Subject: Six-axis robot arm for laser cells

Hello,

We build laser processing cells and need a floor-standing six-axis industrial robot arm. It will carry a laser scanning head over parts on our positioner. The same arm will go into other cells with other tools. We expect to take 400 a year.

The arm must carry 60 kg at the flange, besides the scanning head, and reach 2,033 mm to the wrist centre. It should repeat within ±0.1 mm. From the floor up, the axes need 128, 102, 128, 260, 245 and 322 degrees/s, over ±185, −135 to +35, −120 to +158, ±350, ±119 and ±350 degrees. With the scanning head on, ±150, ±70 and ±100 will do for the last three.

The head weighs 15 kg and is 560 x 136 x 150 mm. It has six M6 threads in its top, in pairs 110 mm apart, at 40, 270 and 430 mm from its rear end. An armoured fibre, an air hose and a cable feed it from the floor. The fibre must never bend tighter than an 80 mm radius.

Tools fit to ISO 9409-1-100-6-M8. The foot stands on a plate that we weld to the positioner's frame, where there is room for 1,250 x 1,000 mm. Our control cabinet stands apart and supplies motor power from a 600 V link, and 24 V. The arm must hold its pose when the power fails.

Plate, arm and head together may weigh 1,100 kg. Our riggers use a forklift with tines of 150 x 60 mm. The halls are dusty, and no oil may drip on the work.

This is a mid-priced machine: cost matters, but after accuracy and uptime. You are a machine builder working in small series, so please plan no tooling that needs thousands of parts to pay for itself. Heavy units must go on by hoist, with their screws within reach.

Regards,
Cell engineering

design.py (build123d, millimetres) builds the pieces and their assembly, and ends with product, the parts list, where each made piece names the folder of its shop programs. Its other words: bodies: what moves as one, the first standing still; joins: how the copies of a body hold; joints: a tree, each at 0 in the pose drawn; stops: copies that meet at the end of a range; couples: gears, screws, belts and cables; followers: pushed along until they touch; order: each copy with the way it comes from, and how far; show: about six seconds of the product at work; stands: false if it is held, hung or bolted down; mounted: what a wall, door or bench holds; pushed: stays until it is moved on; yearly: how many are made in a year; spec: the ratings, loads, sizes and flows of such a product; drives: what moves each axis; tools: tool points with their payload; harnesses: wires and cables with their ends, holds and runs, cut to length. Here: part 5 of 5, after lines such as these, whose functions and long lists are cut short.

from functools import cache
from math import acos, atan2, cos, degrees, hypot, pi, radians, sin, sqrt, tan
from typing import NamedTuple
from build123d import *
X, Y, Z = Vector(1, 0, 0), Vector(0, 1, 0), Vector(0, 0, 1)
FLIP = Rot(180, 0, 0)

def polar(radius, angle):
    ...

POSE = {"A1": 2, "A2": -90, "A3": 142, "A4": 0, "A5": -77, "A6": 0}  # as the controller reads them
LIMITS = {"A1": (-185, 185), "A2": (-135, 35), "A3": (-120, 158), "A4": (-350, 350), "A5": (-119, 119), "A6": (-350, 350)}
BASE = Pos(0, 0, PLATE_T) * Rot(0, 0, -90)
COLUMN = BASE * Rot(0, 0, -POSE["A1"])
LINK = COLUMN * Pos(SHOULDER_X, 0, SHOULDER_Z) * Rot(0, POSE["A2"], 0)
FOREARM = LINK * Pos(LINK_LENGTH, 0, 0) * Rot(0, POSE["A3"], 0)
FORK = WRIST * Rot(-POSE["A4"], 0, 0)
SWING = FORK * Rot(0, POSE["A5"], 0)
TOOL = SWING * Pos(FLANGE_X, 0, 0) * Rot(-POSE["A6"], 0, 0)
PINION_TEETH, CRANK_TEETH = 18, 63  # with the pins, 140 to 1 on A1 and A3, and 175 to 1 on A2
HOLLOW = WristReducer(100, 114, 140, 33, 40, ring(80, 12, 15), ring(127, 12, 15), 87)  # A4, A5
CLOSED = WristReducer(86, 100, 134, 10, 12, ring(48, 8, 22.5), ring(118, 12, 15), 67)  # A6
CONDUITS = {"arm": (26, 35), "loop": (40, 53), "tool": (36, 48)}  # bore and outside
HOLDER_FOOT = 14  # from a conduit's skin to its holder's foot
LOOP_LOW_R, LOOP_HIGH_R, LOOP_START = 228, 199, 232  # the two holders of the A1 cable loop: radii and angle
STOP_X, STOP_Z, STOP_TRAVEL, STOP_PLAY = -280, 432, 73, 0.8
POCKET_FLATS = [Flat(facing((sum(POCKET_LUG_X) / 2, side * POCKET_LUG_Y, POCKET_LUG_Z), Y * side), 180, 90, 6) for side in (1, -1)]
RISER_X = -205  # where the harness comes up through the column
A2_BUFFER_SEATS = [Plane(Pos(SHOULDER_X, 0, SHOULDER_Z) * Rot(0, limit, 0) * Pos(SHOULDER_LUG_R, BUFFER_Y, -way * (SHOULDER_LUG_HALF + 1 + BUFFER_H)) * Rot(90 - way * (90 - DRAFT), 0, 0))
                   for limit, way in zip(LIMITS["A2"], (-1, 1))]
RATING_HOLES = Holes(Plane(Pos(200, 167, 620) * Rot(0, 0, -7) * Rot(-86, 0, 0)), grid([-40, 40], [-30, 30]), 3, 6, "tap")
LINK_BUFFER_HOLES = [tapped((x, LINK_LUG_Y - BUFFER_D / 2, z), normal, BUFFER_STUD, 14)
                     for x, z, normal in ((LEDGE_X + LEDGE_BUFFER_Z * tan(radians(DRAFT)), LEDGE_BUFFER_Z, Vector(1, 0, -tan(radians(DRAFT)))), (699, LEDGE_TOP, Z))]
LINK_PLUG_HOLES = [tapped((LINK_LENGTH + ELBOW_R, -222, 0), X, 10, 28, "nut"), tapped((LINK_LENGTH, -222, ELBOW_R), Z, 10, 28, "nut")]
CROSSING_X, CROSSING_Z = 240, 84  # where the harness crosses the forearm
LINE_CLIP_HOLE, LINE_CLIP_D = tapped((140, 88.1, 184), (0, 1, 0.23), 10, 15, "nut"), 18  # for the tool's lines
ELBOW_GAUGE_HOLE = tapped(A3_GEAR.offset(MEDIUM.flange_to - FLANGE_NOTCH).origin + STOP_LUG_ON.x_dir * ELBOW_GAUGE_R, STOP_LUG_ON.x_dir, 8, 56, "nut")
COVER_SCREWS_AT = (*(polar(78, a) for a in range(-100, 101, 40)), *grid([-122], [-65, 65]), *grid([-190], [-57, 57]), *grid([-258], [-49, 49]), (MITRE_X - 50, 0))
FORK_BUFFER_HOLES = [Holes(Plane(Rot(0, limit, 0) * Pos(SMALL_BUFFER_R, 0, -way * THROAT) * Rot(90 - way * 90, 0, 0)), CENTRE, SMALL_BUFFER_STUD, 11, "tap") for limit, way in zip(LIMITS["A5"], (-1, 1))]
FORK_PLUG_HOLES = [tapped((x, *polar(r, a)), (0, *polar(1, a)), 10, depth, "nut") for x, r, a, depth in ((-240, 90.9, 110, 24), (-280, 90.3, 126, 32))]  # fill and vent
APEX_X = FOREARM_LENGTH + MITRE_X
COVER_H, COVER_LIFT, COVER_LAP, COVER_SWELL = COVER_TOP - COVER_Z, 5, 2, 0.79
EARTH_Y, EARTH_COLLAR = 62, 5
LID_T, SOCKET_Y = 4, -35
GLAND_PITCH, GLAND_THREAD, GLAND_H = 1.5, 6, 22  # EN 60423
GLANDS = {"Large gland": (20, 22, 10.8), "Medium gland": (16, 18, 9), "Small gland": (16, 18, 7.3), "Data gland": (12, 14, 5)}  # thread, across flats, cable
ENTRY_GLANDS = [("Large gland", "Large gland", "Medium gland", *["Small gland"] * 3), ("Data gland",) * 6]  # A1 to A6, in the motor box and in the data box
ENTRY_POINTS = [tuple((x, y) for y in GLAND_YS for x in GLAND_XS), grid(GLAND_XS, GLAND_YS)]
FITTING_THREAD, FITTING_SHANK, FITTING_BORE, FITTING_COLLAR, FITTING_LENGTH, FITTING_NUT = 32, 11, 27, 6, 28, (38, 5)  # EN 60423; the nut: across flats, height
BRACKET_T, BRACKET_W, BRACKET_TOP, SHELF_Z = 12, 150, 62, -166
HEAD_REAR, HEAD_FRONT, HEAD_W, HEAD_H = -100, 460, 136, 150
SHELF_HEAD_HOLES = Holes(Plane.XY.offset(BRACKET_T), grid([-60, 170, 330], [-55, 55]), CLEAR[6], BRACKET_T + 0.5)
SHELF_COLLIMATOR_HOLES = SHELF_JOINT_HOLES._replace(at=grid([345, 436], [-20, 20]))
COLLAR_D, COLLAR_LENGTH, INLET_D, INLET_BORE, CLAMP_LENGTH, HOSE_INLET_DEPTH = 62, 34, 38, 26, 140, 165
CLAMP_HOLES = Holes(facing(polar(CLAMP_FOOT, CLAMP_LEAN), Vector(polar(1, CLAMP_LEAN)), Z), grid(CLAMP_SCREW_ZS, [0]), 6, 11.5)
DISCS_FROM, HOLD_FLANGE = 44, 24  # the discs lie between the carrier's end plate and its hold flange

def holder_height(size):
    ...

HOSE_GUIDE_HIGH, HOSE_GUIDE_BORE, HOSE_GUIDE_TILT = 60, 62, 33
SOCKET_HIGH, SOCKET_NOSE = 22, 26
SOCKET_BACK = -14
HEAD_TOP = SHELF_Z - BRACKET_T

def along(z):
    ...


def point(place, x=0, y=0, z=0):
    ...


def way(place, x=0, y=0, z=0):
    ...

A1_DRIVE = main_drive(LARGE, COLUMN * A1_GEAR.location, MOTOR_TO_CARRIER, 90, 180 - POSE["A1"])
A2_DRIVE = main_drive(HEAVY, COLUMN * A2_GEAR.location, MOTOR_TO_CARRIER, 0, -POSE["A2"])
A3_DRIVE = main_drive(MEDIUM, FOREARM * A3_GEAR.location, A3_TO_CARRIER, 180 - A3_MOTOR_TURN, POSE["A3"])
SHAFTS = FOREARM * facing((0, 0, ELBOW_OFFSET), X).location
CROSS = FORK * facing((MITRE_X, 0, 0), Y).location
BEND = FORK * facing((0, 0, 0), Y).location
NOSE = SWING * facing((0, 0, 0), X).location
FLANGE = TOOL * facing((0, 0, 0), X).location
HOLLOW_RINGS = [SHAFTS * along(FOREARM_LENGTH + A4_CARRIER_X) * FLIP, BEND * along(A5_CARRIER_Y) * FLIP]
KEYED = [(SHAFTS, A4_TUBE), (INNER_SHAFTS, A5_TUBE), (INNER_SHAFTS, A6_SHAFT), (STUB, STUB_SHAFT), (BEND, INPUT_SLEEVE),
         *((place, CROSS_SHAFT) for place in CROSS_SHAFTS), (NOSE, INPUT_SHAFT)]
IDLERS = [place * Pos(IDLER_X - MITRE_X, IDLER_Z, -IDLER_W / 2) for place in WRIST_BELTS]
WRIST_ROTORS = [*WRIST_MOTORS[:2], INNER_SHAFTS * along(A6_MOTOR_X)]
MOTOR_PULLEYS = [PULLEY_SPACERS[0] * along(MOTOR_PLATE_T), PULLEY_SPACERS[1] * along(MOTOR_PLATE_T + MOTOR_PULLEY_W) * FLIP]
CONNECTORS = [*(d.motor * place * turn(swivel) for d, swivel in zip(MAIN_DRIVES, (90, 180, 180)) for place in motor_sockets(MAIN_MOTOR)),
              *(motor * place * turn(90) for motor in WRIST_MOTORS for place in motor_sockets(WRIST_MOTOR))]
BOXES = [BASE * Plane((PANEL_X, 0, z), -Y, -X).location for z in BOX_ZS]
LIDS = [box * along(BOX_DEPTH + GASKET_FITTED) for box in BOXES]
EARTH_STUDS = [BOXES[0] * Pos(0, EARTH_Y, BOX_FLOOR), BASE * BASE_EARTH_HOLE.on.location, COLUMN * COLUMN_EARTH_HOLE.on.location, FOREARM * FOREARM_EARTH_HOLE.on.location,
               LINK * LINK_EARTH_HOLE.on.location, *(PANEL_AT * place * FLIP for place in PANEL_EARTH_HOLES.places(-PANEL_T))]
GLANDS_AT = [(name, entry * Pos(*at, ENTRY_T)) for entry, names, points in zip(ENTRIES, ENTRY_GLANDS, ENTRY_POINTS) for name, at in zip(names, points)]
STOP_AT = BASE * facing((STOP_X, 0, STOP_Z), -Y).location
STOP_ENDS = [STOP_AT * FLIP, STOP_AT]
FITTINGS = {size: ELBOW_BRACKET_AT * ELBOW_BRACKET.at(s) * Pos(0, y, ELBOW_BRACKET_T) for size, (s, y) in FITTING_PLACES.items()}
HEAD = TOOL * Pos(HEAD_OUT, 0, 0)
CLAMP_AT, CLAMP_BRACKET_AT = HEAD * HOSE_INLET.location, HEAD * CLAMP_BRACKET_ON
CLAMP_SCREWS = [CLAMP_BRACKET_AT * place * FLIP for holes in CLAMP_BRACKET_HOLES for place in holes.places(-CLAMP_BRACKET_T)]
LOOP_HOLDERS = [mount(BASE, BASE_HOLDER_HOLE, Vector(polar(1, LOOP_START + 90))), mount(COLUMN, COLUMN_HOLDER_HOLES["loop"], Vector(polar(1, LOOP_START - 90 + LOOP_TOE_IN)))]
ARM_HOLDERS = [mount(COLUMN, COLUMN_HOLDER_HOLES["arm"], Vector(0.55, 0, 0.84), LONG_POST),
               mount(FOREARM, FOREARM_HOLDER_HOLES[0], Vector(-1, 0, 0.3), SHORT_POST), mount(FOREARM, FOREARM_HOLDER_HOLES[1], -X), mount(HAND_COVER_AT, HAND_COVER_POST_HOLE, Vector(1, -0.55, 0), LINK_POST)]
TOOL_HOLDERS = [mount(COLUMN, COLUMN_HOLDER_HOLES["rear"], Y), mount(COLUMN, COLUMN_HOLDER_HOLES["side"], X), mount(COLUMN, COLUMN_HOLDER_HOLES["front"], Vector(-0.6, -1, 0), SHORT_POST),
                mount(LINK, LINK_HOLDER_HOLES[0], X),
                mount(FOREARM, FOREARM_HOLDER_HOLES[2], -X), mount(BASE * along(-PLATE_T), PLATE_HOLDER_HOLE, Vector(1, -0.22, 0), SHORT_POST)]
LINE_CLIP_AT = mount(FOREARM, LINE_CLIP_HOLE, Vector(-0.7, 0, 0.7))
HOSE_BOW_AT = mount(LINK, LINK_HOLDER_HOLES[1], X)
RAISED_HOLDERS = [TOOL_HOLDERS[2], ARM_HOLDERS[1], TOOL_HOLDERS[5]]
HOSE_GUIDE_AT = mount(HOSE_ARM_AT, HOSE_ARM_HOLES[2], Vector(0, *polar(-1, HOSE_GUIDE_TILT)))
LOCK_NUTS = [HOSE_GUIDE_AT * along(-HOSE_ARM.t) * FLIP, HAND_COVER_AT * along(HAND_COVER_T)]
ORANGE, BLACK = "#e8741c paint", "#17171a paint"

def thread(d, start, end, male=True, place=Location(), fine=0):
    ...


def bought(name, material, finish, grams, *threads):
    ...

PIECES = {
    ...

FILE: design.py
    **{f"{size.capitalize()} holder": bought(f"hinged conduit clamp {bore} on an M10 stud", "PA6", "light grey plastic" if size == "arm" else "black plastic", 45, thread(10, 0, -12))
       for size, (bore, _) in CONDUITS.items()},
    **{f"{size.capitalize()} fitting": bought(f"end fitting for conduit {CONDUITS[size][0]}, M{FITTING_THREAD}x{GLAND_PITCH}, nickel-plated", "brass", "chrome", grams,
                                              thread(FITTING_THREAD, 0, -FITTING_SHANK, fine=GLAND_PITCH)) for size, grams in (("arm", 160), ("tool", 220))},
    "Fitting nut": bought(f"lock nut M{FITTING_THREAD}x{GLAND_PITCH}, nickel-plated", "brass", "chrome", 19, thread(FITTING_THREAD, 0, FITTING_NUT[1], False, fine=GLAND_PITCH)),
    "Line clip": bought(f"hinged cable clamp {LINE_CLIP_D} on an M10 stud", "PA6", "black plastic", 25, thread(10, 0, -12)),
    "Hose bow": bought("hose guide bow 150 x 60 on an M10 stud", "PA6", "black plastic", 160, thread(10, 0, -12)),
    "Hose guide": bought("hose guide ring with trumpets on an M10 stud", "PA6", "black plastic", 600, thread(10, 0, -14)),
    "Scanner": bought("laser scanning head 24 V 100 W", "aluminium", "#3c4048 paint", 15000, *(thread(6, HEAD_TOP, HEAD_TOP - 12, False, Pos(*at)) for at in SHELF_HEAD_HOLES.at)),
    "Scanner front": bought("laser scanning head 24 V 100 W", "aluminium", "#c9c7c8 paint", 330),
    "Collimator": bought("fibre collimator with deflecting mirror", "aluminium", BLACK, 1300, *(thread(6, SHELF_Z, SHELF_Z + 12, False, Pos(*at)) for at in SHELF_COLLIMATOR_HOLES.at)),
    "Hose clamp": bought("conduit end clamp 36 with sleeve, two M6 inserts", "PA6", "black plastic", 140, *(thread(6, 0, -CLAMP_HOLES.depth, False, place) for place in CLAMP_HOLES.places())),
}


# ---------------------------------------------------------------- Bodies, joins and joints

def some(name, *numbers):
    return [f"{name}-{n}" for n in numbers]


def batch(name, count, k=1):
    """The k-th lot of count copies."""
    return some(name, *range(count * (k - 1) + 1, count * k + 1))


def each(n, *names):
    return [f"{name}-{n}" for name in names]


def stator_parts(prefix, n):
    return [*each(n, *(f"{prefix} motor {part}" for part in ("housing", "stator", "brake", "resolver"))), *batch(f"{prefix} motor socket", 2, n)]


def ring_parts(prefix, n):
    return [*each(n, f"{prefix} reducer ring", f"{prefix} reducer seal", f"{prefix} reducer pilot O-ring"), *batch(f"{prefix} reducer bearing", 2, n)]


def carrier_parts(prefix, n):
    return each(n, f"{prefix} reducer carrier", f"{prefix} reducer face O-ring")


def case_parts(prefix, n):
    return each(n, *(f"{prefix} reducer {part}" for part in ("ring", "bearing", "seal")))


def bearing(size, n=1):
    return each(n, f"Inner ring {size}", f"Outer ring {size}")


GLAND_COPIES = [copy for name in GLANDS for copy in batch(name, sum(names.count(name) for names in ENTRY_GLANDS))]

# Axis, its drive, the body that carries the motor, which reducer, and the pinion
MAIN_AXES = [("A1", A1_DRIVE, "column", "Large", 1, "Main pinion-1"), ("A2", A2_DRIVE, "column", "Shoulder", 1, "Main pinion-2"),
             ("A3", A3_DRIVE, "forearm", "Elbow", 1, "Elbow pinion-1")]

BODIES = {
    "base": ["Floor plate-1", "Base-1"],
    "stop": ["Trailing stop-1"],
    "column": ["Column-1", *carrier_parts("Large", 1), *carrier_parts("Shoulder", 1),
               *(c for n in (1, 2) for c in (*stator_parts("Main", n), *each(n, "Main pinion seal", "Pocket plate", "Fork pocket", "Buffer"))),
               *batch("Large carrier screw", 24), *batch("Main motor screw", 8), *batch("Pocket bolt", 8), *batch("Pocket web", 4), *batch("Port O-ring", 4),
               *some("Oil plug", 2, 3, 4, 5), *batch("Tool holder", 3), "Loop holder-2", "Earth stud-3", "Rating plate-1", *batch("Rating plate screw", 4),
               *each(1, "Column gauge cartridge", "Gauge cartridge", "Column grommet", "Long post", "Short post", "Arm holder")],
    "link arm": ["Link arm-1", *ring_parts("Shoulder", 1), *ring_parts("Elbow", 1), *batch("Large ring screw", 24, 2), *batch("Elbow ring screw", 20),
                 *some("Buffer", 3, 4), *some("Oil plug", 6, 7), *some("Ring dowel", 2, 3), "Tool holder-4", "Hose bow-1",
                 "Hand hole gasket-1", "Hand hole cover-1", *batch("Hand cover screw", 4), "Link post-1", "Arm holder-4", "Lock nut-2", "Earth stud-5"],
    "forearm": ["Forearm-1", *carrier_parts("Elbow", 1), *stator_parts("Main", 3), *(c for n in (1, 2, 3) for c in stator_parts("Wrist", n)), *case_parts("Hollow", 1),
                *(c for name in ("Elbow carrier screw", "Heavy washer", "Wrist screw", "Wrist washer", "Wrist ring screw") for c in batch(name, 12)),
                *(c for name in ("Belt motor screw", "Motor plate screw", "Motor plate washer") for c in batch(name, 8)),
                *(c for name in ("Motor plate", "Motor belt", "Belt port plug", "Forearm grommet", "Bracket screw", "Fitting nut") for c in batch(name, 2)),
                *batch("Main motor screw", 4, 3), *batch("Wrist motor screw", 4), *batch("Lantern screw", 4), *batch("Pad screw", 4),
                "Short post-2", *some("Arm holder", 2, 3), "Tool holder-5", "Gauge cartridge-2", "Earth stud-4", "Lock nut-1", "Outer ring 6905-3",
                *each(1, "Elbow pinion seal", "Outer ring 6907", "Elbow circlip", "Outer ring 6808", "Bridge circlip", "Motor lantern", "Wrist housing", "Wrist dowel", "Elbow bracket",
                      "Arm fitting", "Tool fitting", "Line clip", "Hose plate", "Hose arm", "Hose guide", "Elbow gauge cartridge", "Lantern plug")],
    "fork": [*each(1, "Wrist fork", "Hollow reducer carrier", "Trunnion", "Bearing cap", "Belt cover", "Outer ring 6305", "Inner ring 6008", "Bore circlip", "Long gauge cartridge",
                   "Stub seal", "Bore seal", "Seal track"),
             *case_parts("Hollow", 2), *batch("Wrist carrier screw", 12), *batch("Wrist ring screw", 12, 2), *batch("Outer ring 6905", 2), *batch("Outer ring 6001", 2),
             *batch("Trunnion screw", 8), *batch("Cap screw", 4), *batch("Belt cover screw", len(COVER_SCREWS_AT)), *batch("Wrist belt", 2), *batch("Small buffer", 2),
             *some("Oil plug", 8, 9), *batch("Inner ring 6202", 2), *batch("Circlip 15", 2), *each(1, "Short eccentric", "Long eccentric", "Short idler screw", "Long idler screw")],
    "A5 idler": ["Outer ring 6202-1"], "A6 idler": ["Outer ring 6202-2"],
    "swing housing": ["Swing housing-1", "Hollow reducer carrier-2", *case_parts("Flange", 1), *batch("Wrist carrier screw", 12, 2), *batch("Wrist ring screw", 12, 3),
                      "Outer ring 6008-1", "Outer ring 6004-1", "Swing circlip-1", "Bore circlip-2", "Trunnion seal-1", "Bore seal-2", "Gauge cartridge-3", "Oil plug-10"],
    "flange": [*each(1, "Tool flange", "Flange reducer carrier", "Flange plate", "Gusset", "Head shelf", "Scanner", "Scanner front", "Collimator", "Clamp bracket", "Hose clamp", "Feeler arm", "Dowel"),
               *batch("Flange screw", 8), *batch("Tool screw", 6), *batch("Gusset screw", 3), *batch("Shelf screw", 10), *batch("Head screw", 6), *batch("Clamp screw", 4),
               *batch("Feeler washer", 2), *batch("Feeler screw", 2)],
    **{f"A{n + 3} rotor": each(n, "Wrist motor rotor", "Pulley spacer", "Motor pulley", "Set screw") for n in (1, 2)},
    "A4 tube": [*each(1, "A4 tube", "Tube spacer", "Hollow reducer input", "Pulley 40", "Circlip 40", "Inner ring 6808"), *batch("Key", 2, 1)],
    "A5 tube": [*each(1, "A5 tube", "Pulley 25", "Large mitre gear", "Large shim", "Inner ring 6305", "Circlip 25", "Needle seal"), *each(3, "Inner ring 6905", "Outer ring 6001"),
                "Needle bearing-1", *batch("Steady bush", 2), *batch("Key", 2, 2)],
    "A6 shaft": [*each(1, "A6 shaft", "Coupling", "Small mitre gear", "Small shim", "Circlip 12"), *each(3, "Wrist motor rotor", "Inner ring 6001"), *batch("Key", 2, 3)],
    "A5 stub": ["Stub shaft-1", "Stub spacer-1", *each(2, "Pulley 25", "Large mitre gear", "Large shim", "Circlip 25", "Needle bearing", "Needle seal"), *batch("Inner ring 6905", 2), *batch("Key", 2, 4)],
    "A5 input": ["Input sleeve-1", *each(2, "Hollow reducer input", "Pulley 40", "Circlip 40"), *each(3, "Needle bearing", "Needle seal"), *batch("Key", 2, 5)],
    **{name: [*each(n, "Cross shaft", "Pulley 12", "Inner ring 6001"), *each(n + 1, "Small mitre gear", "Small shim"), *some("Circlip 12", 2 * n, 2 * n + 1, n + 5), *batch("Key", 2, 5 + n)]
       for n, name in ((1, "A6 cross shaft"), (2, "A6 through shaft"))},
    "A6 input": [*each(1, "Input shaft", "Flange reducer input", "Inner ring 6004"), *each(4, "Small mitre gear", "Small shim"), *batch("Key", 2, 8)],
}

# Each bearing: its size and number, the shaft that it is pressed on, and the piece that it is pressed into
SEATED = [("6907", 1, None, "Forearm-1"), ("6808", 1, "A4 tube-1", "Forearm-1"), ("6305", 1, "A5 tube-1", "Wrist fork-1"), ("6905", 3, "A5 tube-1", None),
          ("6905", 1, "Stub shaft-1", "Wrist fork-1"), ("6905", 2, "Stub shaft-1", "Wrist fork-1"), ("6008", 1, None, "Swing housing-1"),
          ("6004", 1, "Input shaft-1", "Swing housing-1"), ("6202", 1, "Short eccentric-1", None), ("6202", 2, "Long eccentric-1", None)]
HOLLOW_SHAFTS = each(1, "A5 tube", "Stub shaft", "Input sleeve")
PRESSED = {"Needle bearing": HOLLOW_SHAFTS, "Needle seal": HOLLOW_SHAFTS, "Large mitre gear": HOLLOW_SHAFTS[:2],
           "Small mitre gear": ["A6 shaft-1", *batch("Cross shaft", 2), "Input shaft-1"], "Pulley 25": ["A5 tube-1"], "Ring buffer": ["Stop rod-1"] * 2,
           "Steady bush": ["A5 tube-1"] * 2, "Stub seal": ["Wrist fork-1"], "Bore seal": batch("Hollow reducer carrier", 2), "Trunnion seal": ["Swing housing-1"], "Seal track": ["Trunnion-1"]}
# Set with a retaining compound that a puller or the jack screws undo: the pulleys have no play on their keys, and the blind bearings go in without force
BONDED = {"Pulley 40-1": "A4 tube-1", "Pulley 40-2": "Input sleeve-1", "Pulley 25-2": "Stub shaft-1", "Pulley 12-1": "Cross shaft-1", "Pulley 12-2": "Cross shaft-2",
          "Outer ring 6001-1": "Bearing cap-1", "Outer ring 6001-2": "Trunnion-1", "Outer ring 6001-3": "Large mitre gear-1"}

JOINS = [*([ring_copy, seat, "press"] for size, n, *seats in SEATED for ring_copy, seat in zip(bearing(size, n), seats) if seat),
         *([f"{name}-{n}", seat, "press"] for name, seats in PRESSED.items() for n, seat in enumerate(seats, 1)), *([*pair, "glue"] for pair in BONDED.items()),
         *([c, "Floor plate-1", "press"] for c in each(1, "Base pin", "Diamond pin")), ["Wrist dowel-1", "Wrist housing-1", "press"], ["Dowel-1", "Tool flange-1", "press"],
         *([f"Ring dowel-{n}", link, "press"] for n, link in enumerate(each(1, "Base", "Link arm", "Link arm"), 1)),
         *([c, "Column-1", "press"] for c in (*batch("Main pinion seal", 2), "Column grommet-1")),
         *([c, "Forearm-1", "press"] for c in ("Elbow pinion seal-1", *batch("Belt port plug", 2), *batch("Forearm grommet", 2))),
         ["Input sleeve-1", "Hollow reducer input-2", "press"],
         *(["Coupling-1", shaft, "clamp"] for shaft in ("A6 shaft-1", "Wrist motor rotor-3")),
         *([web, f"{other}-{n}", "weld"] for n in (1, 2) for web in batch("Pocket web", 2, n) for other in ("Pocket plate", "Fork pocket"))]  # MAG fillets


def hinge(name, on, place, moves=None):
    return {"name": name, "type": "hinge", "on": on, "moves": moves or name, "at": point(place), "axis": way(place, z=1)}


CHAIN = ["base", "column", "link arm", "forearm", "fork", "swing housing", "flange"]
AXIS_PLACES = [A1_DRIVE.frame, A2_DRIVE.frame * FLIP, A3_DRIVE.frame * FLIP, HOLLOW_RINGS[0], BEND, FLANGE * FLIP]
# A6 takes its whole turn only when A5 has straightened the wrist: folded as it stands, the head's rear end passes the fork by 65, little more than the hose needs,
# and folded past about 95 degrees it meets the fork
FIRST = {"A6": {"after": {"A5": -POSE["A5"]}}}
JOINTS = [*(hinge(name, on, place, moves) | {"range": [end - POSE[name] for end in LIMITS[name]]} | FIRST.get(name, {})
            for name, on, moves, place in zip(POSE, CHAIN, CHAIN[1:], AXIS_PLACES)),
          hinge("A1 stop", "base", STOP_AT, "stop") | {"type": "slide", "range": [-STOP_TRAVEL, STOP_TRAVEL]},
          hinge("A4 rotor", "forearm", WRIST_ROTORS[0]), hinge("A5 rotor", "forearm", WRIST_ROTORS[1]),
          hinge("A4 tube", "forearm", SHAFTS), hinge("A5 tube", "fork", SHAFTS * along(APEX_X)), hinge("A6 shaft", "fork", SHAFTS * along(APEX_X)),
          hinge("A5 stub", "fork", CROSS), hinge("A5 input", "fork", BEND), hinge("A6 cross shaft", "fork", CROSS),
          hinge("A6 through shaft", "swing housing", BEND), hinge("A6 input", "swing housing", NOSE),
          hinge("A5 idler", "fork", IDLERS[0] * FLIP), hinge("A6 idler", "fork", IDLERS[1] * FLIP)]


def couple(follows, drive, between, ratio=None, **more):
    return {"follows": follows, "drive": drive, "between": between, **({"ratio": ratio} if ratio else {}), **more}


COUPLES = [couple("A4 tube", "A4", each(1, "Hollow reducer input", "Hollow reducer carrier"), HOLLOW.ratio, unit=True),
           couple("A4 rotor", "A4 tube", ["Motor pulley-1", "Pulley 40-1"], belt="Motor belt-1"),
           couple("A5 input", "A5", each(2, "Hollow reducer input", "Hollow reducer carrier"), -HOLLOW.ratio, unit=True),
           couple("A5 stub", "A5 input", each(2, "Pulley 25", "Pulley 40"), belt="Wrist belt-1"),
           couple("A5 tube", "A5 stub", some("Large mitre gear", 1, 2), -1),
           couple("A5 rotor", "A5 tube", ["Motor pulley-2", "Pulley 25-1"], belt="Motor belt-2"),
           couple("A6 input", "A6", each(1, "Flange reducer input", "Flange reducer carrier"), CLOSED.ratio, unit=True),
           couple("A6 through shaft", "A6 input", some("Small mitre gear", 3, 4), -1),
           couple("A6 cross shaft", "A6 through shaft", some("Pulley 12", 1, 2), belt="Wrist belt-2"),
           couple("A6 shaft", "A6 cross shaft", some("Small mitre gear", 1, 2), 1),
           # The idlers run on the backs of their belts, which turns them round as a crossed belt would
           couple("A5 idler", "A5 input", ["Outer ring 6202-1", "Pulley 40-2"], belt="Wrist belt-1", crossed=True),
           couple("A6 idler", "A6 cross shaft", ["Outer ring 6202-2", "Pulley 12-1"], belt="Wrist belt-2", crossed=True)]

for m, (axis, drive, on, size, n, pinion_copy) in enumerate(MAIN_AXES, 1):
    cranks, discs, crank_ratio = batch(f"{size} reducer crank", 3, n), batch(f"{size} reducer disc", 2, n), drive.gear.pins * (1 if axis == "A3" else -1)
    BODIES[f"{axis} rotor"] = [f"Main motor rotor-{m}", pinion_copy, f"Seal washer-{m}", f"Draw bolt-{m}", *(["Inner ring 6907-1"] if axis == "A3" else [])]
    JOINTS.append(hinge(f"{axis} rotor", on, drive.rotor))
    if axis == "A2":  # here the ring is the output; on A1 and A3 the carrier is
        COUPLES += [couple("A2 disc 1", axis, [discs[0], f"{size} reducer ring-{n}"], -crank_ratio, unit=True), couple("A2 crank 1", "A2 disc 1", [cranks[0], discs[0]], -1, unit=True)]
    else:
        COUPLES += [couple(f"{axis} crank 1", axis, [cranks[0], f"{size} reducer carrier-{n}"], crank_ratio, unit=True),
                    couple(f"{axis} disc 1", f"{axis} crank 1", [discs[0], cranks[0]], -1, unit=True)]
    COUPLES += [couple(f"{axis} disc 2", f"{axis} crank 1", [discs[1], cranks[0]], -1, unit=True),
                couple(f"{axis} rotor", f"{axis} crank 1", [pinion_copy, cranks[0]], -CRANK_TEETH / PINION_TEETH)]
    for k, (copy, place) in enumerate(zip(cranks, drive.cranks), 1):
        BODIES[f"{axis} crank {k}"] = [copy]
        JOINTS.append(hinge(f"{axis} crank {k}", on, place))
        COUPLES += [couple(f"{axis} crank {k}", f"{axis} rotor", [copy, pinion_copy], -PINION_TEETH / CRANK_TEETH)] if k > 1 else []
    for k, (copy, side) in enumerate(zip(discs, (1, -1)), 1):
        BODIES[f"{axis} disc {k}"] = [copy]
        JOINTS.append(hinge(f"{axis} disc {k}", f"{axis} crank 1", drive.cranks[0] * Pos(side * drive.gear.throw, 0, DISCS_FROM)))


# ---------------------------------------------------------------- Order of assembly

def put(copies, place=None, travel=60, axis=Z):
    """One step: the copies come in from that far out along the place's axis."""
    step = {"put": [copies] if isinstance(copies, str) else copies}
    return step if place is None else step | {"from": way(place, *(axis * travel)), "travel": abs(travel)}


def aside(name, steps, place, travel, axis=Z):
    """A group that is built on the bench, then put in."""
    return [{"group": name, "steps": steps}, put(f"@{name}", place, travel, axis)]


def screwed_in(name, first, places, travel=30):
    return [put(f"{name}-{n}", place, travel) for n, place in enumerate(places, first)]


def keys(n, *which):
    """The keys of the n-th keyed shaft."""
    return put(some("Key", *(2 * n - 2 + k for k in which)), KEYED[n - 1][0], 5, X)


def main_reducer(size, n):
    return [*ring_parts(size, n), *carrier_parts(size, n), *batch(f"{size} reducer crank", 3, n), *batch(f"{size} reducer disc", 2, n)]


def wrist_reducer(size, n):
    return [*case_parts(size, n), *each(n, f"{size} reducer carrier", f"{size} reducer input")]


def whole_motor(size, n):
    return [*stator_parts(size, n), f"{size} motor rotor-{n}"]


def fit_main_motor(n):
    axis, drive, *_, pinion_copy = MAIN_AXES[n - 1]
    steps = [put(whole_motor("Main", n)), put(pinion_copy, drive.rotor), put(f"Seal washer-{n}", drive.rotor, 120), put(f"Draw bolt-{n}", drive.rotor, 280)]
    return [*aside(f"{axis} motor", steps, drive.frame, -620 if n == 1 else -350), put(batch("Main motor screw", 4, n), drive.frame, -280)]


def fit_belt_motor(n):
    steps = [put(whole_motor("Wrist", n)), put(f"Motor plate-{n}", SHAFTS), put(batch("Belt motor screw", 4, n), SHAFTS, -220),
             put(f"Pulley spacer-{n}", SHAFTS), put(f"Motor pulley-{n}", SHAFTS), put(f"Set screw-{n}", MOTOR_PULLEYS[n - 1], 15, X)]
    return [*aside(f"A{n + 3} motor", steps, SHAFTS, -280), {"put": [f"Motor belt-{n}"], "in_place": "threaded"},
            *(put(batch(name, 4, n), SHAFTS, -220) for name in ("Motor plate washer", "Motor plate screw"))]


def fit_cross_shaft(n):
    """Gear, shim and bearing are pushed on until the circlip's groove is clear."""
    steps = [put(f"Cross shaft-{n}"), keys(5 + n, 2), *(put(copies, BEND) for copies in (*each(n + 1, "Small mitre gear", "Small shim"), bearing("6001", n), f"Circlip 12-{2 * n + 1}"))]
    return aside(f"cross shaft {n}", steps, BEND, 230)


def needles(n, place):
    return [put(copy, place, -30) for copy in each(n, "Needle bearing", "Needle seal")]


def fit_idler(n, size):
    steps = [put(f"{size} eccentric-1"), put(bearing("6202", n), BEND), put(f"Circlip 15-{n}", BEND)]
    return [*aside(f"idler {n}", steps, BEND, -60), put(f"{size} idler screw-1", BEND, -60)]


def fit_fork_pocket(n):
    steps = [put(f"Fork pocket-{n}"), put(batch("Pocket web", 2, n), COLUMN, -30), put(f"Pocket plate-{n}", COLUMN * POCKET_FLATS[n - 1].on.location, -30)]
    return [*aside(f"fork pocket {n}", steps, COLUMN * POCKET_FLATS[n - 1].on.location, 80), put(batch("Pocket bolt", 4, n), COLUMN * POCKET_FLATS[n - 1].on.location, 42)]


def over_ledge(copy, side):
    """It comes in under the turntable, and drops into the foot's ledge."""
    return {"put": [copy], "path": [[0, 0, COVER_LIFT], [300 * v for v in way(BASE, *side)]]}


def fit_cover_half(name, n, side):
    steps = [put(f"{name} base cover-1"), put(f"Cable guide-{2 * n - 1}", BASE, -60, side), put(batch("Guide screw", 2, n), BASE, 30, side)]
    return [{"group": f"cover half {n}", "steps": steps}, over_ledge(f"@cover half {n}", side)]


# Both rooms of the mitre gears are filled a third full with fluid gear grease, NLGI 00, through their plugs.
# Every shaft leaves them through a lip seal. Cap, trunnion, cover and the reducers are bedded on flange sealant
SWING_STEPS = [
    put("Swing housing-1"),
    *aside("A6 input", [put("Input shaft-1"), put(bearing("6004"), NOSE, -60), put("Small shim-4", NOSE, -60), keys(8, 1, 2), put("Small mitre gear-4", NOSE, -60)], NOSE, 150),
    put("Bore circlip-2", NOSE, 110), put(wrist_reducer("Flange", 1), NOSE), put(batch("Wrist ring screw", 12, 3), NOSE), put("Tool flange-1", NOSE), put(batch("Flange screw", 8), NOSE),
    *(put(copies, BEND) for copies in (bearing("6008"), "Swing circlip-1", "Trunnion seal-1")), put("Gauge cartridge-3", BEND, 30), put("Oil plug-10", SWING, -30)]
A6_SHAFT_STEPS = [put("A6 shaft-1"), *(put(copies, SHAFTS) for copies in ("Circlip 12-1", bearing("6001", 3), "Small shim-1")), keys(3, 2), put("Small mitre gear-1", SHAFTS)]
INNER_SHAFT_STEPS = [
    put("A5 tube-1"), put("Steady bush-1", SHAFTS, -170), put("Steady bush-2", SHAFTS, 170), *needles(1, SHAFTS),
    put(bearing("6305"), SHAFTS), put("Large shim-1", SHAFTS), keys(2, 2), put("Large mitre gear-1", SHAFTS),
    *aside("A6 shaft", A6_SHAFT_STEPS, SHAFTS, 820)]
WRIST_STEPS = [
    put("Wrist fork-1"), *screwed_in("Small buffer", 1, [FORK * hole.on.location for hole in FORK_BUFFER_HOLES]),
    *aside("A5 stub", [put("Stub shaft-1"), *needles(2, BEND), put(bearing("6905", 1), BEND, -60), put("Stub seal-1", BEND), put(bearing("6905", 2), BEND), put("Large shim-2", BEND),
                       put("Stub spacer-1", BEND, -60), keys(4, 1, 2)], BEND, -80),
    put("Bore circlip-1", BEND, -40), put("Large mitre gear-2", BEND, 140),
    *aside("inner shafts", INNER_SHAFT_STEPS, SHAFTS, -120),
    *aside("A4 gear", [put("Wrist housing-1"), put("Wrist dowel-1", SHAFTS, -30),
                       *(put(copies, SHAFTS, 100) for copies in (batch("Wrist washer", 12), batch("Wrist screw", 12), wrist_reducer("Hollow", 1), batch("Wrist ring screw", 12), "Bore seal-1"))], SHAFTS, -780),
    put(batch("Wrist carrier screw", 12), SHAFTS, -110), *aside("A4 tube", [put("A4 tube-1"), keys(1, 2)], SHAFTS, -750),
    *aside("swing housing", SWING_STEPS, NOSE, 200),
    *aside("A5 gear", [put(wrist_reducer("Hollow", 2)), put("Bore seal-2", BEND, 30)], BEND, -60), put(batch("Wrist carrier screw", 12, 2), BEND, -70),
    *aside("A5 input", [put("Input sleeve-1"), *needles(3, BEND), keys(5, 1, 2)], BEND, -60), *fit_cross_shaft(1), *fit_cross_shaft(2),
    put("Bearing cap-1", BEND, 80), *aside("trunnion", [put("Trunnion-1"), put("Seal track-1", BEND, -50)], BEND, 80),
    put([*batch("Cap screw", 4), *batch("Trunnion screw", 8)], BEND), put(batch("Wrist ring screw", 12, 2), BEND, -60),
    *(put(copy, BEND, -60) for copy in ("Pulley 25-2", "Wrist belt-1", "Pulley 40-2", "Circlip 25-2", "Circlip 40-2")), *fit_idler(1, "Short"),
    put(some("Circlip 12", 6, 7), BEND, -30), keys(6, 1), keys(7, 1),
    *(put(copy, BEND, -60) for copy in ("Pulley 12-1", "Wrist belt-2", "Pulley 12-2", some("Circlip 12", 2, 4))), *fit_idler(2, "Long"),
    put("Belt cover-1", BEND, -60), put(batch("Belt cover screw", len(COVER_SCREWS_AT)), BEND, -60),
    *screwed_in("Oil plug", 8, [FORK * hole.on.location for hole in FORK_PLUG_HOLES]), put(["Gauge cartridge-2", "Long gauge cartridge-1"], BEND)]
HEAD_STEPS = [
    put("Flange plate-1"), put("Gusset-1", FLANGE), put(batch("Gusset screw", 3), FLANGE, -40), put("Head shelf-1", TOOL, -40), put("Collimator-1", TOOL), put(batch("Shelf screw", 10), TOOL, -40),
    put(each(1, "Scanner", "Scanner front"), TOOL, -60), put(batch("Head screw", 6), TOOL, 30),
    *aside("hose clamp", [put("Hose clamp-1"), put("Clamp bracket-1", CLAMP_SCREWS[2], 30), put(batch("Clamp screw", 2, 2), CLAMP_SCREWS[2], 30)], CLAMP_SCREWS[0], 100),
    put(batch("Clamp screw", 2), CLAMP_SCREWS[0], 30), put("Feeler arm-1", TOOL, 100), put(batch("Feeler washer", 2), TOOL, 30), put(batch("Feeler screw", 2), TOOL, 30)]

ORDER = [
    put("Floor plate-1"), *(put(copies, BASE) for copies in (each(1, "Base pin", "Diamond pin"), "Base-1", batch("Anchor washer", 6), batch("Anchor bolt", 6), "Loop holder-1", "Ring dowel-1")),
    put("Oil plug-1", BASE, 30, Y), put(main_reducer("Large", 1), BASE), put([*batch("Large ring screw", 24), *batch("Port O-ring", 2)], BASE, 160),
    *aside("panel", [put("Connector panel-1"), put(some("Earth stud", 6, 7, 8, 9), BOXES[0], -30)], BASE, 60), put([*batch("Panel screw", 2), "Earth stud-2"], BASE, 40),
    put(["Trailing stop-1", *batch("Ring buffer", 2)], BASE, -100, X), put("Stop rod-1", STOP_AT, 450), *screwed_in("Circlip 40", 3, STOP_ENDS),
    *(put(copies, BOXES[0], 130) for copies in (batch("Connector box", 2), batch("Box screw", 4), batch("Entry gasket", 2), each(1, "Earth stud", "Motor cable entry", "Data cable entry"),
                                               batch("Entry screw", 4), GLAND_COPIES, batch("Standoff", 4), "Resolver board-1", batch("Board screw", 4))),
    *aside("column", [put("Column-1"), put(["Main pinion seal-1", "Loop holder-2"], COLUMN, -90), put("Main pinion seal-2", A2_DRIVE.frame, 130)], COLUMN, 150),
    put(batch("Large carrier screw", 12), COLUMN, 450), put([*some("Oil plug", 2, 3), "Column gauge cartridge-1", "Earth stud-3"], COLUMN, 300), *fit_main_motor(1),
    *screwed_in("Buffer", 1, [COLUMN * on.location for on in A2_BUFFER_SEATS]),
    *(put(copies, COLUMN * RATING_HOLES.on.location, 20) for copies in ("Rating plate-1", batch("Rating plate screw", 4))),
    *aside("link arm", [put("Link arm-1"), *screwed_in("Buffer", 3, [LINK * hole.on.location for hole in LINK_BUFFER_HOLES], 15),
                        *(put(copies, LINK, 160, Y) for copies in (some("Ring dowel", 2, 3), main_reducer("Shoulder", 1), batch("Large ring screw", 24, 2), batch("Port O-ring", 2, 2),
                                                                   main_reducer("Elbow", 1), batch("Elbow ring screw", 20))),
                        *screwed_in("Oil plug", 6, [LINK * hole.on.location for hole in LINK_PLUG_HOLES])], LINK, -200, Y),
    put([*batch("Large carrier screw", 12, 2), *some("Oil plug", 4, 5)], LINK, 200, Y), *fit_main_motor(2), put("Gauge cartridge-1", COLUMN, 40),
    *aside("forearm", [put("Forearm-1"), *(put(copies, LINK, -60, Y) for copies in (bearing("6907"), "Elbow circlip-1", "Elbow pinion seal-1", "Elbow bracket-1", batch("Bracket screw", 2))),
                       put(each(1, "Arm fitting", "Tool fitting"), FITTINGS["arm"], 15), put(batch("Fitting nut", 2), FITTINGS["arm"], -10)], LINK, 100, Y),
    *(put(batch(name, 12), LINK, 230, Y) for name in ("Heavy washer", "Elbow carrier screw")), *fit_main_motor(3), put("Elbow gauge cartridge-1", FOREARM * ELBOW_GAUGE_HOLE.on.location, 70),
    *aside("wrist", WRIST_STEPS, SHAFTS, 700),  # its captive screws are then run in through the fork's key channel
    *(put(copies, SHAFTS, -100) for copies in (bearing("6808"), "Bridge circlip-1", "Tube spacer-1")), keys(1, 1), put("Pulley 40-1", SHAFTS, -100), put("Circlip 40-1", SHAFTS, -100),
    keys(2, 1), *(put(copies, SHAFTS, -100) for copies in ("Pulley 25-1", bearing("6905", 3), "Circlip 25-1")), keys(3, 1),
    *fit_belt_motor(1), *fit_belt_motor(2), put("Coupling-1", SHAFTS, -220), put("Motor lantern-1", SHAFTS, -220), put([*batch("Lantern screw", 4), "Earth stud-4"], SHAFTS, -100),
    put(whole_motor("Wrist", 3), SHAFTS, -280), put(batch("Wrist motor screw", 4), SHAFTS, -220), put("Lantern plug-1", FOREARM, 30),
    put(["Belt port plug-1", "Forearm grommet-1", "Column grommet-1"], LINK, 30, Y), put(each(2, "Belt port plug", "Forearm grommet"), LINK, -30, Y), put("Earth stud-5", LINK),
    put(["Hose plate-1", "Hose arm-1"], FOREARM), put(batch("Pad screw", 4), FOREARM),
    put("Long post-1", ARM_HOLDERS[0]), *screwed_in("Short post", 1, RAISED_HOLDERS),
    *screwed_in("Arm holder", 1, ARM_HOLDERS[:3], 15), *screwed_in("Tool holder", 1, TOOL_HOLDERS, 15), put("Line clip-1", LINE_CLIP_AT, 15), put("Hose bow-1", HOSE_BOW_AT), put("Hose guide-1", HOSE_GUIDE_AT),
    put("Lock nut-1", LOCK_NUTS[0], 10), *fit_fork_pocket(1), *fit_fork_pocket(2),
    put("Dowel-1", FLANGE), *aside("head", HEAD_STEPS, FLANGE, 60), put(batch("Tool screw", 6), FLANGE, 40),
    over_ledge("Cable guide-2", X), *fit_cover_half("Left", 1, Y), *fit_cover_half("Right", 2, -Y),
    put(batch("Cover screw", 6), BOXES[0], 130), put(batch("Seam screw", 2), BASE, 30, X), put(batch("Lid gasket", 2), BOXES[0]),
    *aside("motor lid", [put("Motor box lid-1"), put("Motor socket-1", BOXES[0]), put(batch("Motor socket screw", 4), BOXES[0])], BOXES[0], 60),
    *aside("data lid", [put("Data box lid-1"), put("Data socket-1", BOXES[0]), put(batch("Data socket screw", 4), BOXES[0])], BOXES[0], 60), put(batch("Lid screw", 8), BOXES[0]),
    put("Hand hole gasket-1", LINK, 30),
    *aside("hand cover", [put("Hand hole cover-1"), put("Link post-1", LINK, -30), put("Arm holder-4", LINK, -30), put("Lock nut-2", LINK, 30)], LINK, 190), put(batch("Hand cover screw", 4), LINK, 30),
]


# ---------------------------------------------------------------- Wiring
# The controller stands in a cabinet of its own, with the fuses, the six drivers, the brake output and the stop circuit that cuts them.
#   600 V from the drivers, by the motor socket and one cable for each motor: at rated torque 13.5 A (A1, A2), 6.9 A (A3) and 3.1 A (wrist), 2.5 times that in peaks.
#   The driver of A2 is limited to 27 A, which holds that axis to the peak torque that its buffers and screw rings are sized for.
#   24 V for the brakes, on two cores of each motor cable: 1.2 A (A1 to A3), 0.6 A (A4 to A6). The brakes close without it.
#   24 V, 0.5 A by the data socket for the resolver board, which reads each resolver and thermistor through a cable of its own.
#   24 V, 4 A for the scanner, from the laser's cabinet, with the fibre and the purge air: they come in at the foot, share the A1 loop, and go on in the tool hose.
#   Earth comes to a stud in the connector panel. From there a bond of its own goes to the base, the column, the link arm and the forearm; each motor has its core.
#   The twelve screens are earthed all round in the boxes' EMC glands, and in the plugs' shells at the motors.

def spots(frame, *points):
    return [point(frame, *p) for p in points]


def grip(copy, place, size):
    return {"by": copy, "at": point(place, z=holder_height(size)), "along": way(place, x=1)}


def station(frame, at, heading, **more):
    return {"at": point(frame, *at), "along": way(frame, *heading), **more}


def terminal(on, by, frame, at, out, **more):
    return {"on": on, "by": by, "at": point(frame, *at), "out": way(frame, *out), **more}


def earth(n, out):
    """The lug on that stud; out lies in the frame of the stud's link."""
    stud_at = EARTH_STUDS[n - 1]
    return terminal(f"Earth stud-{n}", "ring M6", stud_at, (0, 0, EARTH_COLLAR), X, row=way(stud_at, z=1)) | {"out": way({3: COLUMN, 4: FOREARM, 5: LINK}.get(n, BASE), *out)}


def in_conduit(size, *via):
    return {"via": list(via), "cover": f"conduit {CONDUITS[size][0]}"}


def in_braid(*via):
    return {"via": list(via), "cover": "braid"}


MOTORS = range(1, 7)
POWER_CORES = (("U", "black"), ("V", "brown"), ("PE", "green-yellow"), ("BRAKE+", "white"), ("BRAKE-", "blue"), ("W", "grey"))
# Each motor cable: mm2, outside diameter, amps of the motor and of the brake. It is named by its four large cores
MOTOR_CABLES = [*[(2.5, 10.8, 13.5, 1.2)] * 2, (1, 9, 6.9, 1.2), *[(0.5, 7.3, 3.1, 0.6)] * 3]
SIGNAL_CORES = (("REF{}", "white"), ("REF_N", "brown"), ("SIN{}_P", "green"), ("SIN{}_N", "yellow"), ("COS{}_P", "grey"), ("COS{}_N", "pink"), ("TEMP{}", "blue"), ("GND", "red"))
DATA_WIRES = (("+24V", "red", 0.5), ("GND", "black", 0.5), ("TX_P", "white", 0.05), ("TX_N", "brown", 0.05), ("RX_P", "green", 0.05), ("RX_N", "yellow", 0.05))
A1_LOOP = [(*polar(r, a), z) for r, a, z in ((228, 275, 74), (228, 330, 79), (222, 367, 132), (218, 382, 260), (214, 367, 390), (206, 330, 442), (LOOP_HIGH_R, 275, 446))]
BONDED_LINKS = ("column", "link", "forearm")
MODULE_XS = [17 * slot for slot in (-1.5, -0.5, 0.5, 1.5, 2.5, -2.5)]


def motor_cores(n):
    """Pin, net, mm2, colour and amps of each core of one motor's cable."""
    area, _, amps, brake = MOTOR_CABLES[n - 1]
    return [(pin, f"A{n} {net}", *((0.5, colour, brake) if "BRAKE" in net else (area, colour, amps * (net != "PE")))) for pin, (net, colour) in enumerate(POWER_CORES, 1)]


# The hose slides in its bow below the elbow, and ends in its fitting on the elbow bracket. Its lines cross under the forearm in a braid
# The second hose's arch behind the guide springs back, and pays out what A4 and A6 wind round the wrist
# While this head is fitted, the controller's software limits are set to 180 on A4, 80 on A5 and 120 on A6, each way: within them the head clears the fork,
# and the hose bends on 100 or more, where the fibre needs 80. The wrist's full travel is for tools that have no fibre
TOOL_HOSES = [in_conduit("tool", "riser", 780, *spots(COLUMN, (-230, 0, 720), (-305, -80, 800), (-360, -210, 710), (-325, -150, 575)), "holder 1",
                         535, *spots(COLUMN, (-235, 175, 550), (-80, 268, 545)), "holder 2",
                         570, *spots(COLUMN, (260, 230, 535), (435, 130, 575)), "holder 3",
                         790, *spots(COLUMN, (390, -207, 545), (340, -360, 590)), point(LINK, -29, -435, 20), "holder 4",
                         1205, *spots(LINK, (560, -420, -20), (630, -423, -32), (760, -435, -110), (770, -410, -250), (690, -320, -320)), "tool fitting"),
              in_braid("tool fitting", 555, *spots(FOREARM, (262, -70, 14), (236, 10, -12), (205, 85, 10), (178, 112, 80)), "line clip",
                       430, *spots(FOREARM, (20, 210, 180), (-80, 265, 135)), "holder 5"),
              in_conduit("tool", "holder 5", 3040, *spots(FOREARM, (-503, 290, 149), (-694, 265, 456), (-588, 225, 795), (-280, 200, 838), (-25, 195, 575)),
                         *spots(HOSE_GUIDE_AT, (-60, 0, HOSE_GUIDE_HIGH), (105, 0, HOSE_GUIDE_HIGH)),
                         *spots(FOREARM, (416, 165, 225), (585, 110, 225)), point(CLAMP_AT, z=110), "head clamp"),
              ["head clamp", HOSE_INLET_DEPTH - COLLAR_LENGTH / 2, "head"]]

ROBOT_HARNESS = {
    "name": "Robot", "after": "Seam screw-1",  # it goes in just before the cover's halves, whose liners press its loop in
    "ends": {**{f"drive {n}": terminal("Motor socket-1", "spring", LIDS[0], (x, SOCKET_Y, LID_T + SOCKET_BACK), -Z, row=way(LIDS[0], y=1), pitch=5) for n, x in zip(MOTORS, MODULE_XS)},
             **{f"jacket {n}": station(place, (0, 0, GLAND_H + 6), Z, by="strip") for n, (_, place) in zip(MOTORS, GLANDS_AT)},
             **{f"{link} bond": earth(n, -Z) for n, link in enumerate(BONDED_LINKS, 6)},
             **{f"{link} earth": earth(n, out) for link, n, out in zip(BONDED_LINKS, (3, 5, 4), ((-0.7, 0.7, 0), (-0.8, 0.6, 0), (0, 1, -0.6)))},
             "laser": {"by": "open", "at": point(TOOL_HOLDERS[5], -80, 0, holder_height("tool")), "out": way(BASE, x=1)},
             "head": terminal("Collimator-1", "fitting", CLAMP_AT, (0, 0, -HOSE_INLET_DEPTH), Z, fitted_in_place=True),
             **{f"board {n}": {"board": "Resolver board-1", "ref": f"J{n}", "keyed": "numbered sleeves", "fitted_in_place": True} for n in MOTORS},
             **{f"{kind} {n}": terminal(f"{('Main', 'Wrist')[n > 3]} motor socket-{(2 * n - k - 1) % 6 + 1}", plug, CONNECTORS[2 * n - k - 1], (SOCKET_NOSE, 0, SOCKET_HIGH), X,
                                        keyed="numbered sleeves", fitted_in_place=True)
                for n in MOTORS for kind, k, plug in (("motor", 1, "M23 6"), ("resolver", 0, "M23 12"))}},
    "holds": {**{f"gland {n}": station(place, (0, 0, (GLAND_H - GLAND_THREAD) / 2), -Z, by=copy) for n, (copy, (_, place)) in enumerate(zip(GLAND_COPIES, GLANDS_AT), 1)},
              "data fork": station(BASE, (-204, -45, 175), (0, -0.55, -0.85)),
              "head clamp": station(CLAMP_AT, (0, 0, -COLLAR_LENGTH / 2), -Z, by="Hose clamp-1"), "notch": station(TOOL_HOLDERS[5], (120, 0, holder_height("tool")), X),
              "line clip": station(LINE_CLIP_AT, (0, 0, LINE_CLIP_D / 2 + HOLDER_FOOT), X, by="Line clip-1"),
              "bonds": station(BASE, (-218, 0, 150), (0.1, -0.7, -0.7)),
              "foot": grip("Loop holder-1", LOOP_HOLDERS[0], "loop"), "turntable": grip("Loop holder-2", LOOP_HOLDERS[1], "loop"),
              "riser": station(COLUMN, (RISER_X, 0, 590), Z), "A2 fork": station(COLUMN, (165, 200, 830), (0.2, 0, 1)), "crossing": station(FOREARM, (CROSSING_X, 100, CROSSING_Z), (-0.25, 1, 0.1)),
              **{name: grip(f"Arm holder-{k + 1}", ARM_HOLDERS[k], "arm") for k, name in enumerate(("shoulder", "forearm", "rear", "link"))},
              **{f"{size} fitting": station(place, (0, 0, FITTING_LENGTH / 2), -Z, by=f"{size.capitalize()} fitting-1") for size, place in FITTINGS.items()},
              **{f"holder {k}": grip(f"Tool holder-{k}", place, "tool") for k, place in enumerate(TOOL_HOLDERS, 1)}},
    # The motors' cores lie in a loop in their box, so that the lid can be laid over to wire its socket
    "runs": [*({"via": [f"drive {n}", length, *spots(BOXES[0], (x, 0, 84), (x, 48, 72), (u, 0, 58)), f"jacket {n}"], "cover": "ties"}
               for n, length, x, (u, _) in zip(MOTORS, (215, 215, 215, 250, 235, 260), MODULE_XS, ENTRY_POINTS[0])),
             *([f"jacket {n}", 20, f"gland {n}", length, "foot"] for n, length in zip(MOTORS, (270, 240, 210) * 2)),
             *([f"board {n}", inside, point(BOXES[1], u, 8, 88), f"gland {n + 6}", behind, "data fork"]
               for n, inside, behind, (u, _) in zip(MOTORS, (185, 200) * 3, (165, 145, 150, 125, 140, 110), ENTRY_POINTS[1])),
             in_conduit("tool", "laser", 80, "holder 6", 120, "notch"), in_braid("notch", 97, "foot"), *TOOL_HOSES,
             *([f"{link} bond", length, "bonds"] for link, length in zip(BONDED_LINKS, (65, 75, 85))), ["bonds", 225, point(BASE, -190, -110, 105), "foot"],
             ["link", 190, *spots(LINK, (395, -268, 30), (410, -255, 90)), "link earth"],

             ["riser", 170, *spots(COLUMN, (-195, 25, 640), (-170, 70, 615)), "column earth"], ["rear", 175, point(FOREARM, -258, 150, 32), "forearm earth"],
             in_braid("data fork", 195, point(BASE, -185, -115, 108), "foot"),
             in_conduit("loop", "foot", 1370, *spots(BASE, *A1_LOOP), "turntable"),
             in_braid("turntable", 288, point(COLUMN, -200, -45, 470), "riser"),
             ["riser", 465, *spots(COLUMN, (-225, -30, 800), (-175, -25, 880)), "motor 1"],
             ["riser", 405, *spots(COLUMN, (-195, 15, 840), (-155, 16, 905)), "resolver 1"],
             {"via": ["riser", 645, *spots(COLUMN, (-170, 50, 665), (-80, 112, 675), (40, 110, 665), (95, 160, 665), (130, 215, 715)), "A2 fork"], "cover": "conduit 20"},
             ["A2 fork", 170, "motor 2"], ["A2 fork", 145, "resolver 2"],
             in_conduit("arm", "riser", 725, *spots(COLUMN, (-170, -45, 665), (-80, -115, 670), (30, -122, 645), (112, -175, 635), (145, -275, 590), (200, -320, 600)), "shoulder"),
             in_conduit("arm", "shoulder", 645, *spots(LINK, (0, -325, 10), (130, -313, 0), (290, -300, 30)), "link"),
             in_conduit("arm", "link", 865, *spots(LINK, (580, -325, 0), (720, -328, -8), (810, -335, -60), (835, -335, -160), (790, -315, -260), (730, -255, -290)), "arm fitting"),
             in_braid("arm fitting", 310, point(FOREARM, CROSSING_X, -88, CROSSING_Z), "crossing"),
             *(["crossing", 410, point(FOREARM, 205, y, 15), end] for y, end in ((195, "motor 3"), (225, "resolver 3"))),
             in_conduit("arm", "crossing", 128, "forearm"),
             in_conduit("arm", "forearm", 365, *spots(FOREARM, (30, 180, 145), (-70, 200, 108), (-125, 195, 55)), "rear"),
             *(["rear", length + more, *spots(FOREARM, (x + 60 - more, y, z), (x - more, (y + plug_y) / 2, (z + plug_z) / 2)), f"{kind} {n}"]
               for n, length, x, y, z, plug_y, plug_z in ((4, 430, -490, 180, -15, 82, -15), (5, 430, -490, 195, -20, 160, 63), (6, 498, -548, 160, 10, 58, 87))
               for kind, more in (("motor", 0), ("resolver", 20)))],
    "wires": [*(["PE", f"{link} bond.1", f"{link} earth.1", "2.5 mm2 flex green-yellow"] for link in BONDED_LINKS),
              *([net, f"drive {n}.{pin}", f"jacket {n}.{pin}", f"{area} mm2 flex 600 V {colour}", amps] for n in MOTORS for pin, net, area, colour, amps in motor_cores(n))],
    "cables": [*({"kind": f"6x{area} screened robot cable 1000 V", "d": d, "from": f"jacket {n}", "to": f"motor {n}",
                  "cores": [[net, str(pin), str(pin), f"{colour} {mm2} mm2", amps] for pin, net, mm2, colour, amps in motor_cores(n)]} for n, (area, d, *_) in enumerate(MOTOR_CABLES, 1)),
               *({"from": "laser", "to": "head", **line} for line in ({"kind": "armoured laser fibre", "d": 8}, {"kind": "PU hose 6x4", "d": 6},
                                                                      {"kind": "screened robot cable, scanner supply and data", "d": 9, "amps": 4})),
               *({"kind": "8x0.14 screened robot cable, twisted pairs", "d": 5, "from": f"board {n}", "to": f"resolver {n}",
                  "cores": [[net.format(n), str(pin), str(pin), colour, 0.05] for pin, (net, colour) in enumerate(SIGNAL_CORES, 1)]} for n in MOTORS)]}

DATA_LEAD = {
    "name": "Data lead", "after": "Hose guide-1",
    "ends": {"board": {"board": "Resolver board-1", "ref": "J7"},
             "socket": terminal("Data socket-1", "solder", LIDS[1], (0, SOCKET_Y, LID_T + SOCKET_BACK), -Z, row=way(LIDS[1], x=1), pitch=2.5)},
    "runs": [{"via": ["board", 150, point(BOXES[1], 50, -45, 55), "socket"], "cover": "twisted"}],
    "wires": [[net, f"board.{pin}", f"socket.{pin}", f"AWG24 {colour}", amps] for pin, (net, colour, amps) in enumerate(DATA_WIRES, 1)]}

EARTH_LEAD = {
    "name": "Earth lead", "after": "Earth stud-1",
    "ends": {"frame": earth(1, -Z),
             "socket": terminal("Motor socket-1", "screw", LIDS[0], (42.5, SOCKET_Y + 17, LID_T + SOCKET_BACK + 4), Y)},
    "runs": [["frame", 200, *spots(BOXES[0], (20, 10, 30), (50, 20, 80)), "socket"]],
    "wires": [["PE", "frame.1", "socket.1", "4 mm2 green-yellow"]]}

BASE_BOND = {
    "name": "Base bond", "after": "Earth stud-2",
    "ends": {"panel": earth(9, -Z), "base": earth(2, (-0.7, -0.7, 0))},
    "runs": [["panel", 320, *spots(BASE, (-220, 85, 110), (-175, 145, 52)), "base"]],
    "wires": [["PE", "panel.1", "base.1", "4 mm2 green-yellow"]]}

# The scanner's interlock lead hangs coiled under its rear end while it isn't in use
LEAD_ROOT, LEAD_DROP, LEAD_COIL_R = Pos(*point(HEAD, -88, -50, HEAD_TOP - HEAD_H)), 215, 52
INTERLOCK_LEAD = {
    "name": "Interlock lead",
    "ends": {"scanner": terminal("Scanner-1", "lead", LEAD_ROOT, (0, 0, 0), -Z),
             "clips": {"by": "open", "body": "flange", "at": point(LEAD_ROOT, -20, -17, -LEAD_DROP - LEAD_COIL_R), "out": way(LEAD_ROOT, x=1)}},
    "runs": [{"via": ["scanner", 610, point(LEAD_ROOT, z=-130), *spots(LEAD_ROOT, *((x - 20, -k, z - LEAD_DROP) for k in range(17) for x, z in [polar(LEAD_COIL_R, 60 - 30 * k)])), "clips"],
              "cover": "bonded", "dressed": True}],
    "wires": [[net, f"scanner.{pin}", f"clips.{pin}", f"1.5 mm2 silicone {colour}", 0.1] for pin, (net, colour) in enumerate((("LOCK_OUT", "red"), ("LOCK_IN", "black")), 1)]}

HARNESSES = [ROBOT_HARNESS, DATA_LEAD, EARTH_LEAD, BASE_BOND, INTERLOCK_LEAD]

SHOW = [{"move": {"A1": -25, "A2": 25, "A3": -62, "A5": 62}, "seconds": 1.4},
        {"move": {"A1": 25, "A2": 25, "A3": -62, "A4": 20, "A5": 55, "A6": -35}, "seconds": 1.3},
        {"move": {"A1": 20, "A2": 48, "A3": -95, "A4": -20, "A5": 70, "A6": 35}, "seconds": 1},
        {"move": {"A1": -20, "A2": 30, "A3": -125, "A4": 0, "A5": 122, "A6": 0}, "seconds": 1.3},
        {"move": dict.fromkeys(POSE, 0), "seconds": 1.6}]

product = {
    "name": "Six-axis industrial robot, 60 kg, with laser scanning head",
    "yearly": 400,
    "pieces": PIECES,
    "bodies": BODIES,
    "joins": JOINS,
    "joints": JOINTS,
    "couples": COUPLES,
    "followers": [{"joint": "A1 stop", "between": ["Trailing stop-1", "Column-1"], "pushed": True}],
    "stops": [{"joint": "A1 stop", "at": side * STOP_TRAVEL, "between": ["Trailing stop-1", f"Ring buffer-{n}"]} for n, side in ((1, -1), (2, 1))],
    "drives": [{"joint": axis, "by": each(n, f"{size} motor stator", f"{size} motor rotor"), "rated": rated, "peak": peak, "speed": speed, "brake": True, **more}
               for axis, size, n, rated, peak, speed, more in (
                   ("A1", "Main", 1, 3136, 7840, 128, {}), ("A2", "Main", 2, 3724, 7840, 102, {}), ("A3", "Main", 3, 1600, 4000, 128, {}),
                   ("A4", "Wrist", 1, 268, 670, 260, {}), ("A5", "Wrist", 2, 268, 670, 245, {"with": "A4"}),
                   ("A6", "Wrist", 3, 122, 244, 322, {"with": "A4"}))],  # its motor turns with A5 as well
    "tools": [{"on": "Tool flange-1", "at": point(TOOL), "payload_kg": 60}],
    "harnesses": HARNESSES,
    "order": ORDER,
    "show": SHOW,
    "stands": False,
    "mounted": ["Floor plate-1"],
    "spec": {"mates": [["Tool flange-1", "PCD 100"]],
             "grams": (665 + 187 + 22) * 1000},
}
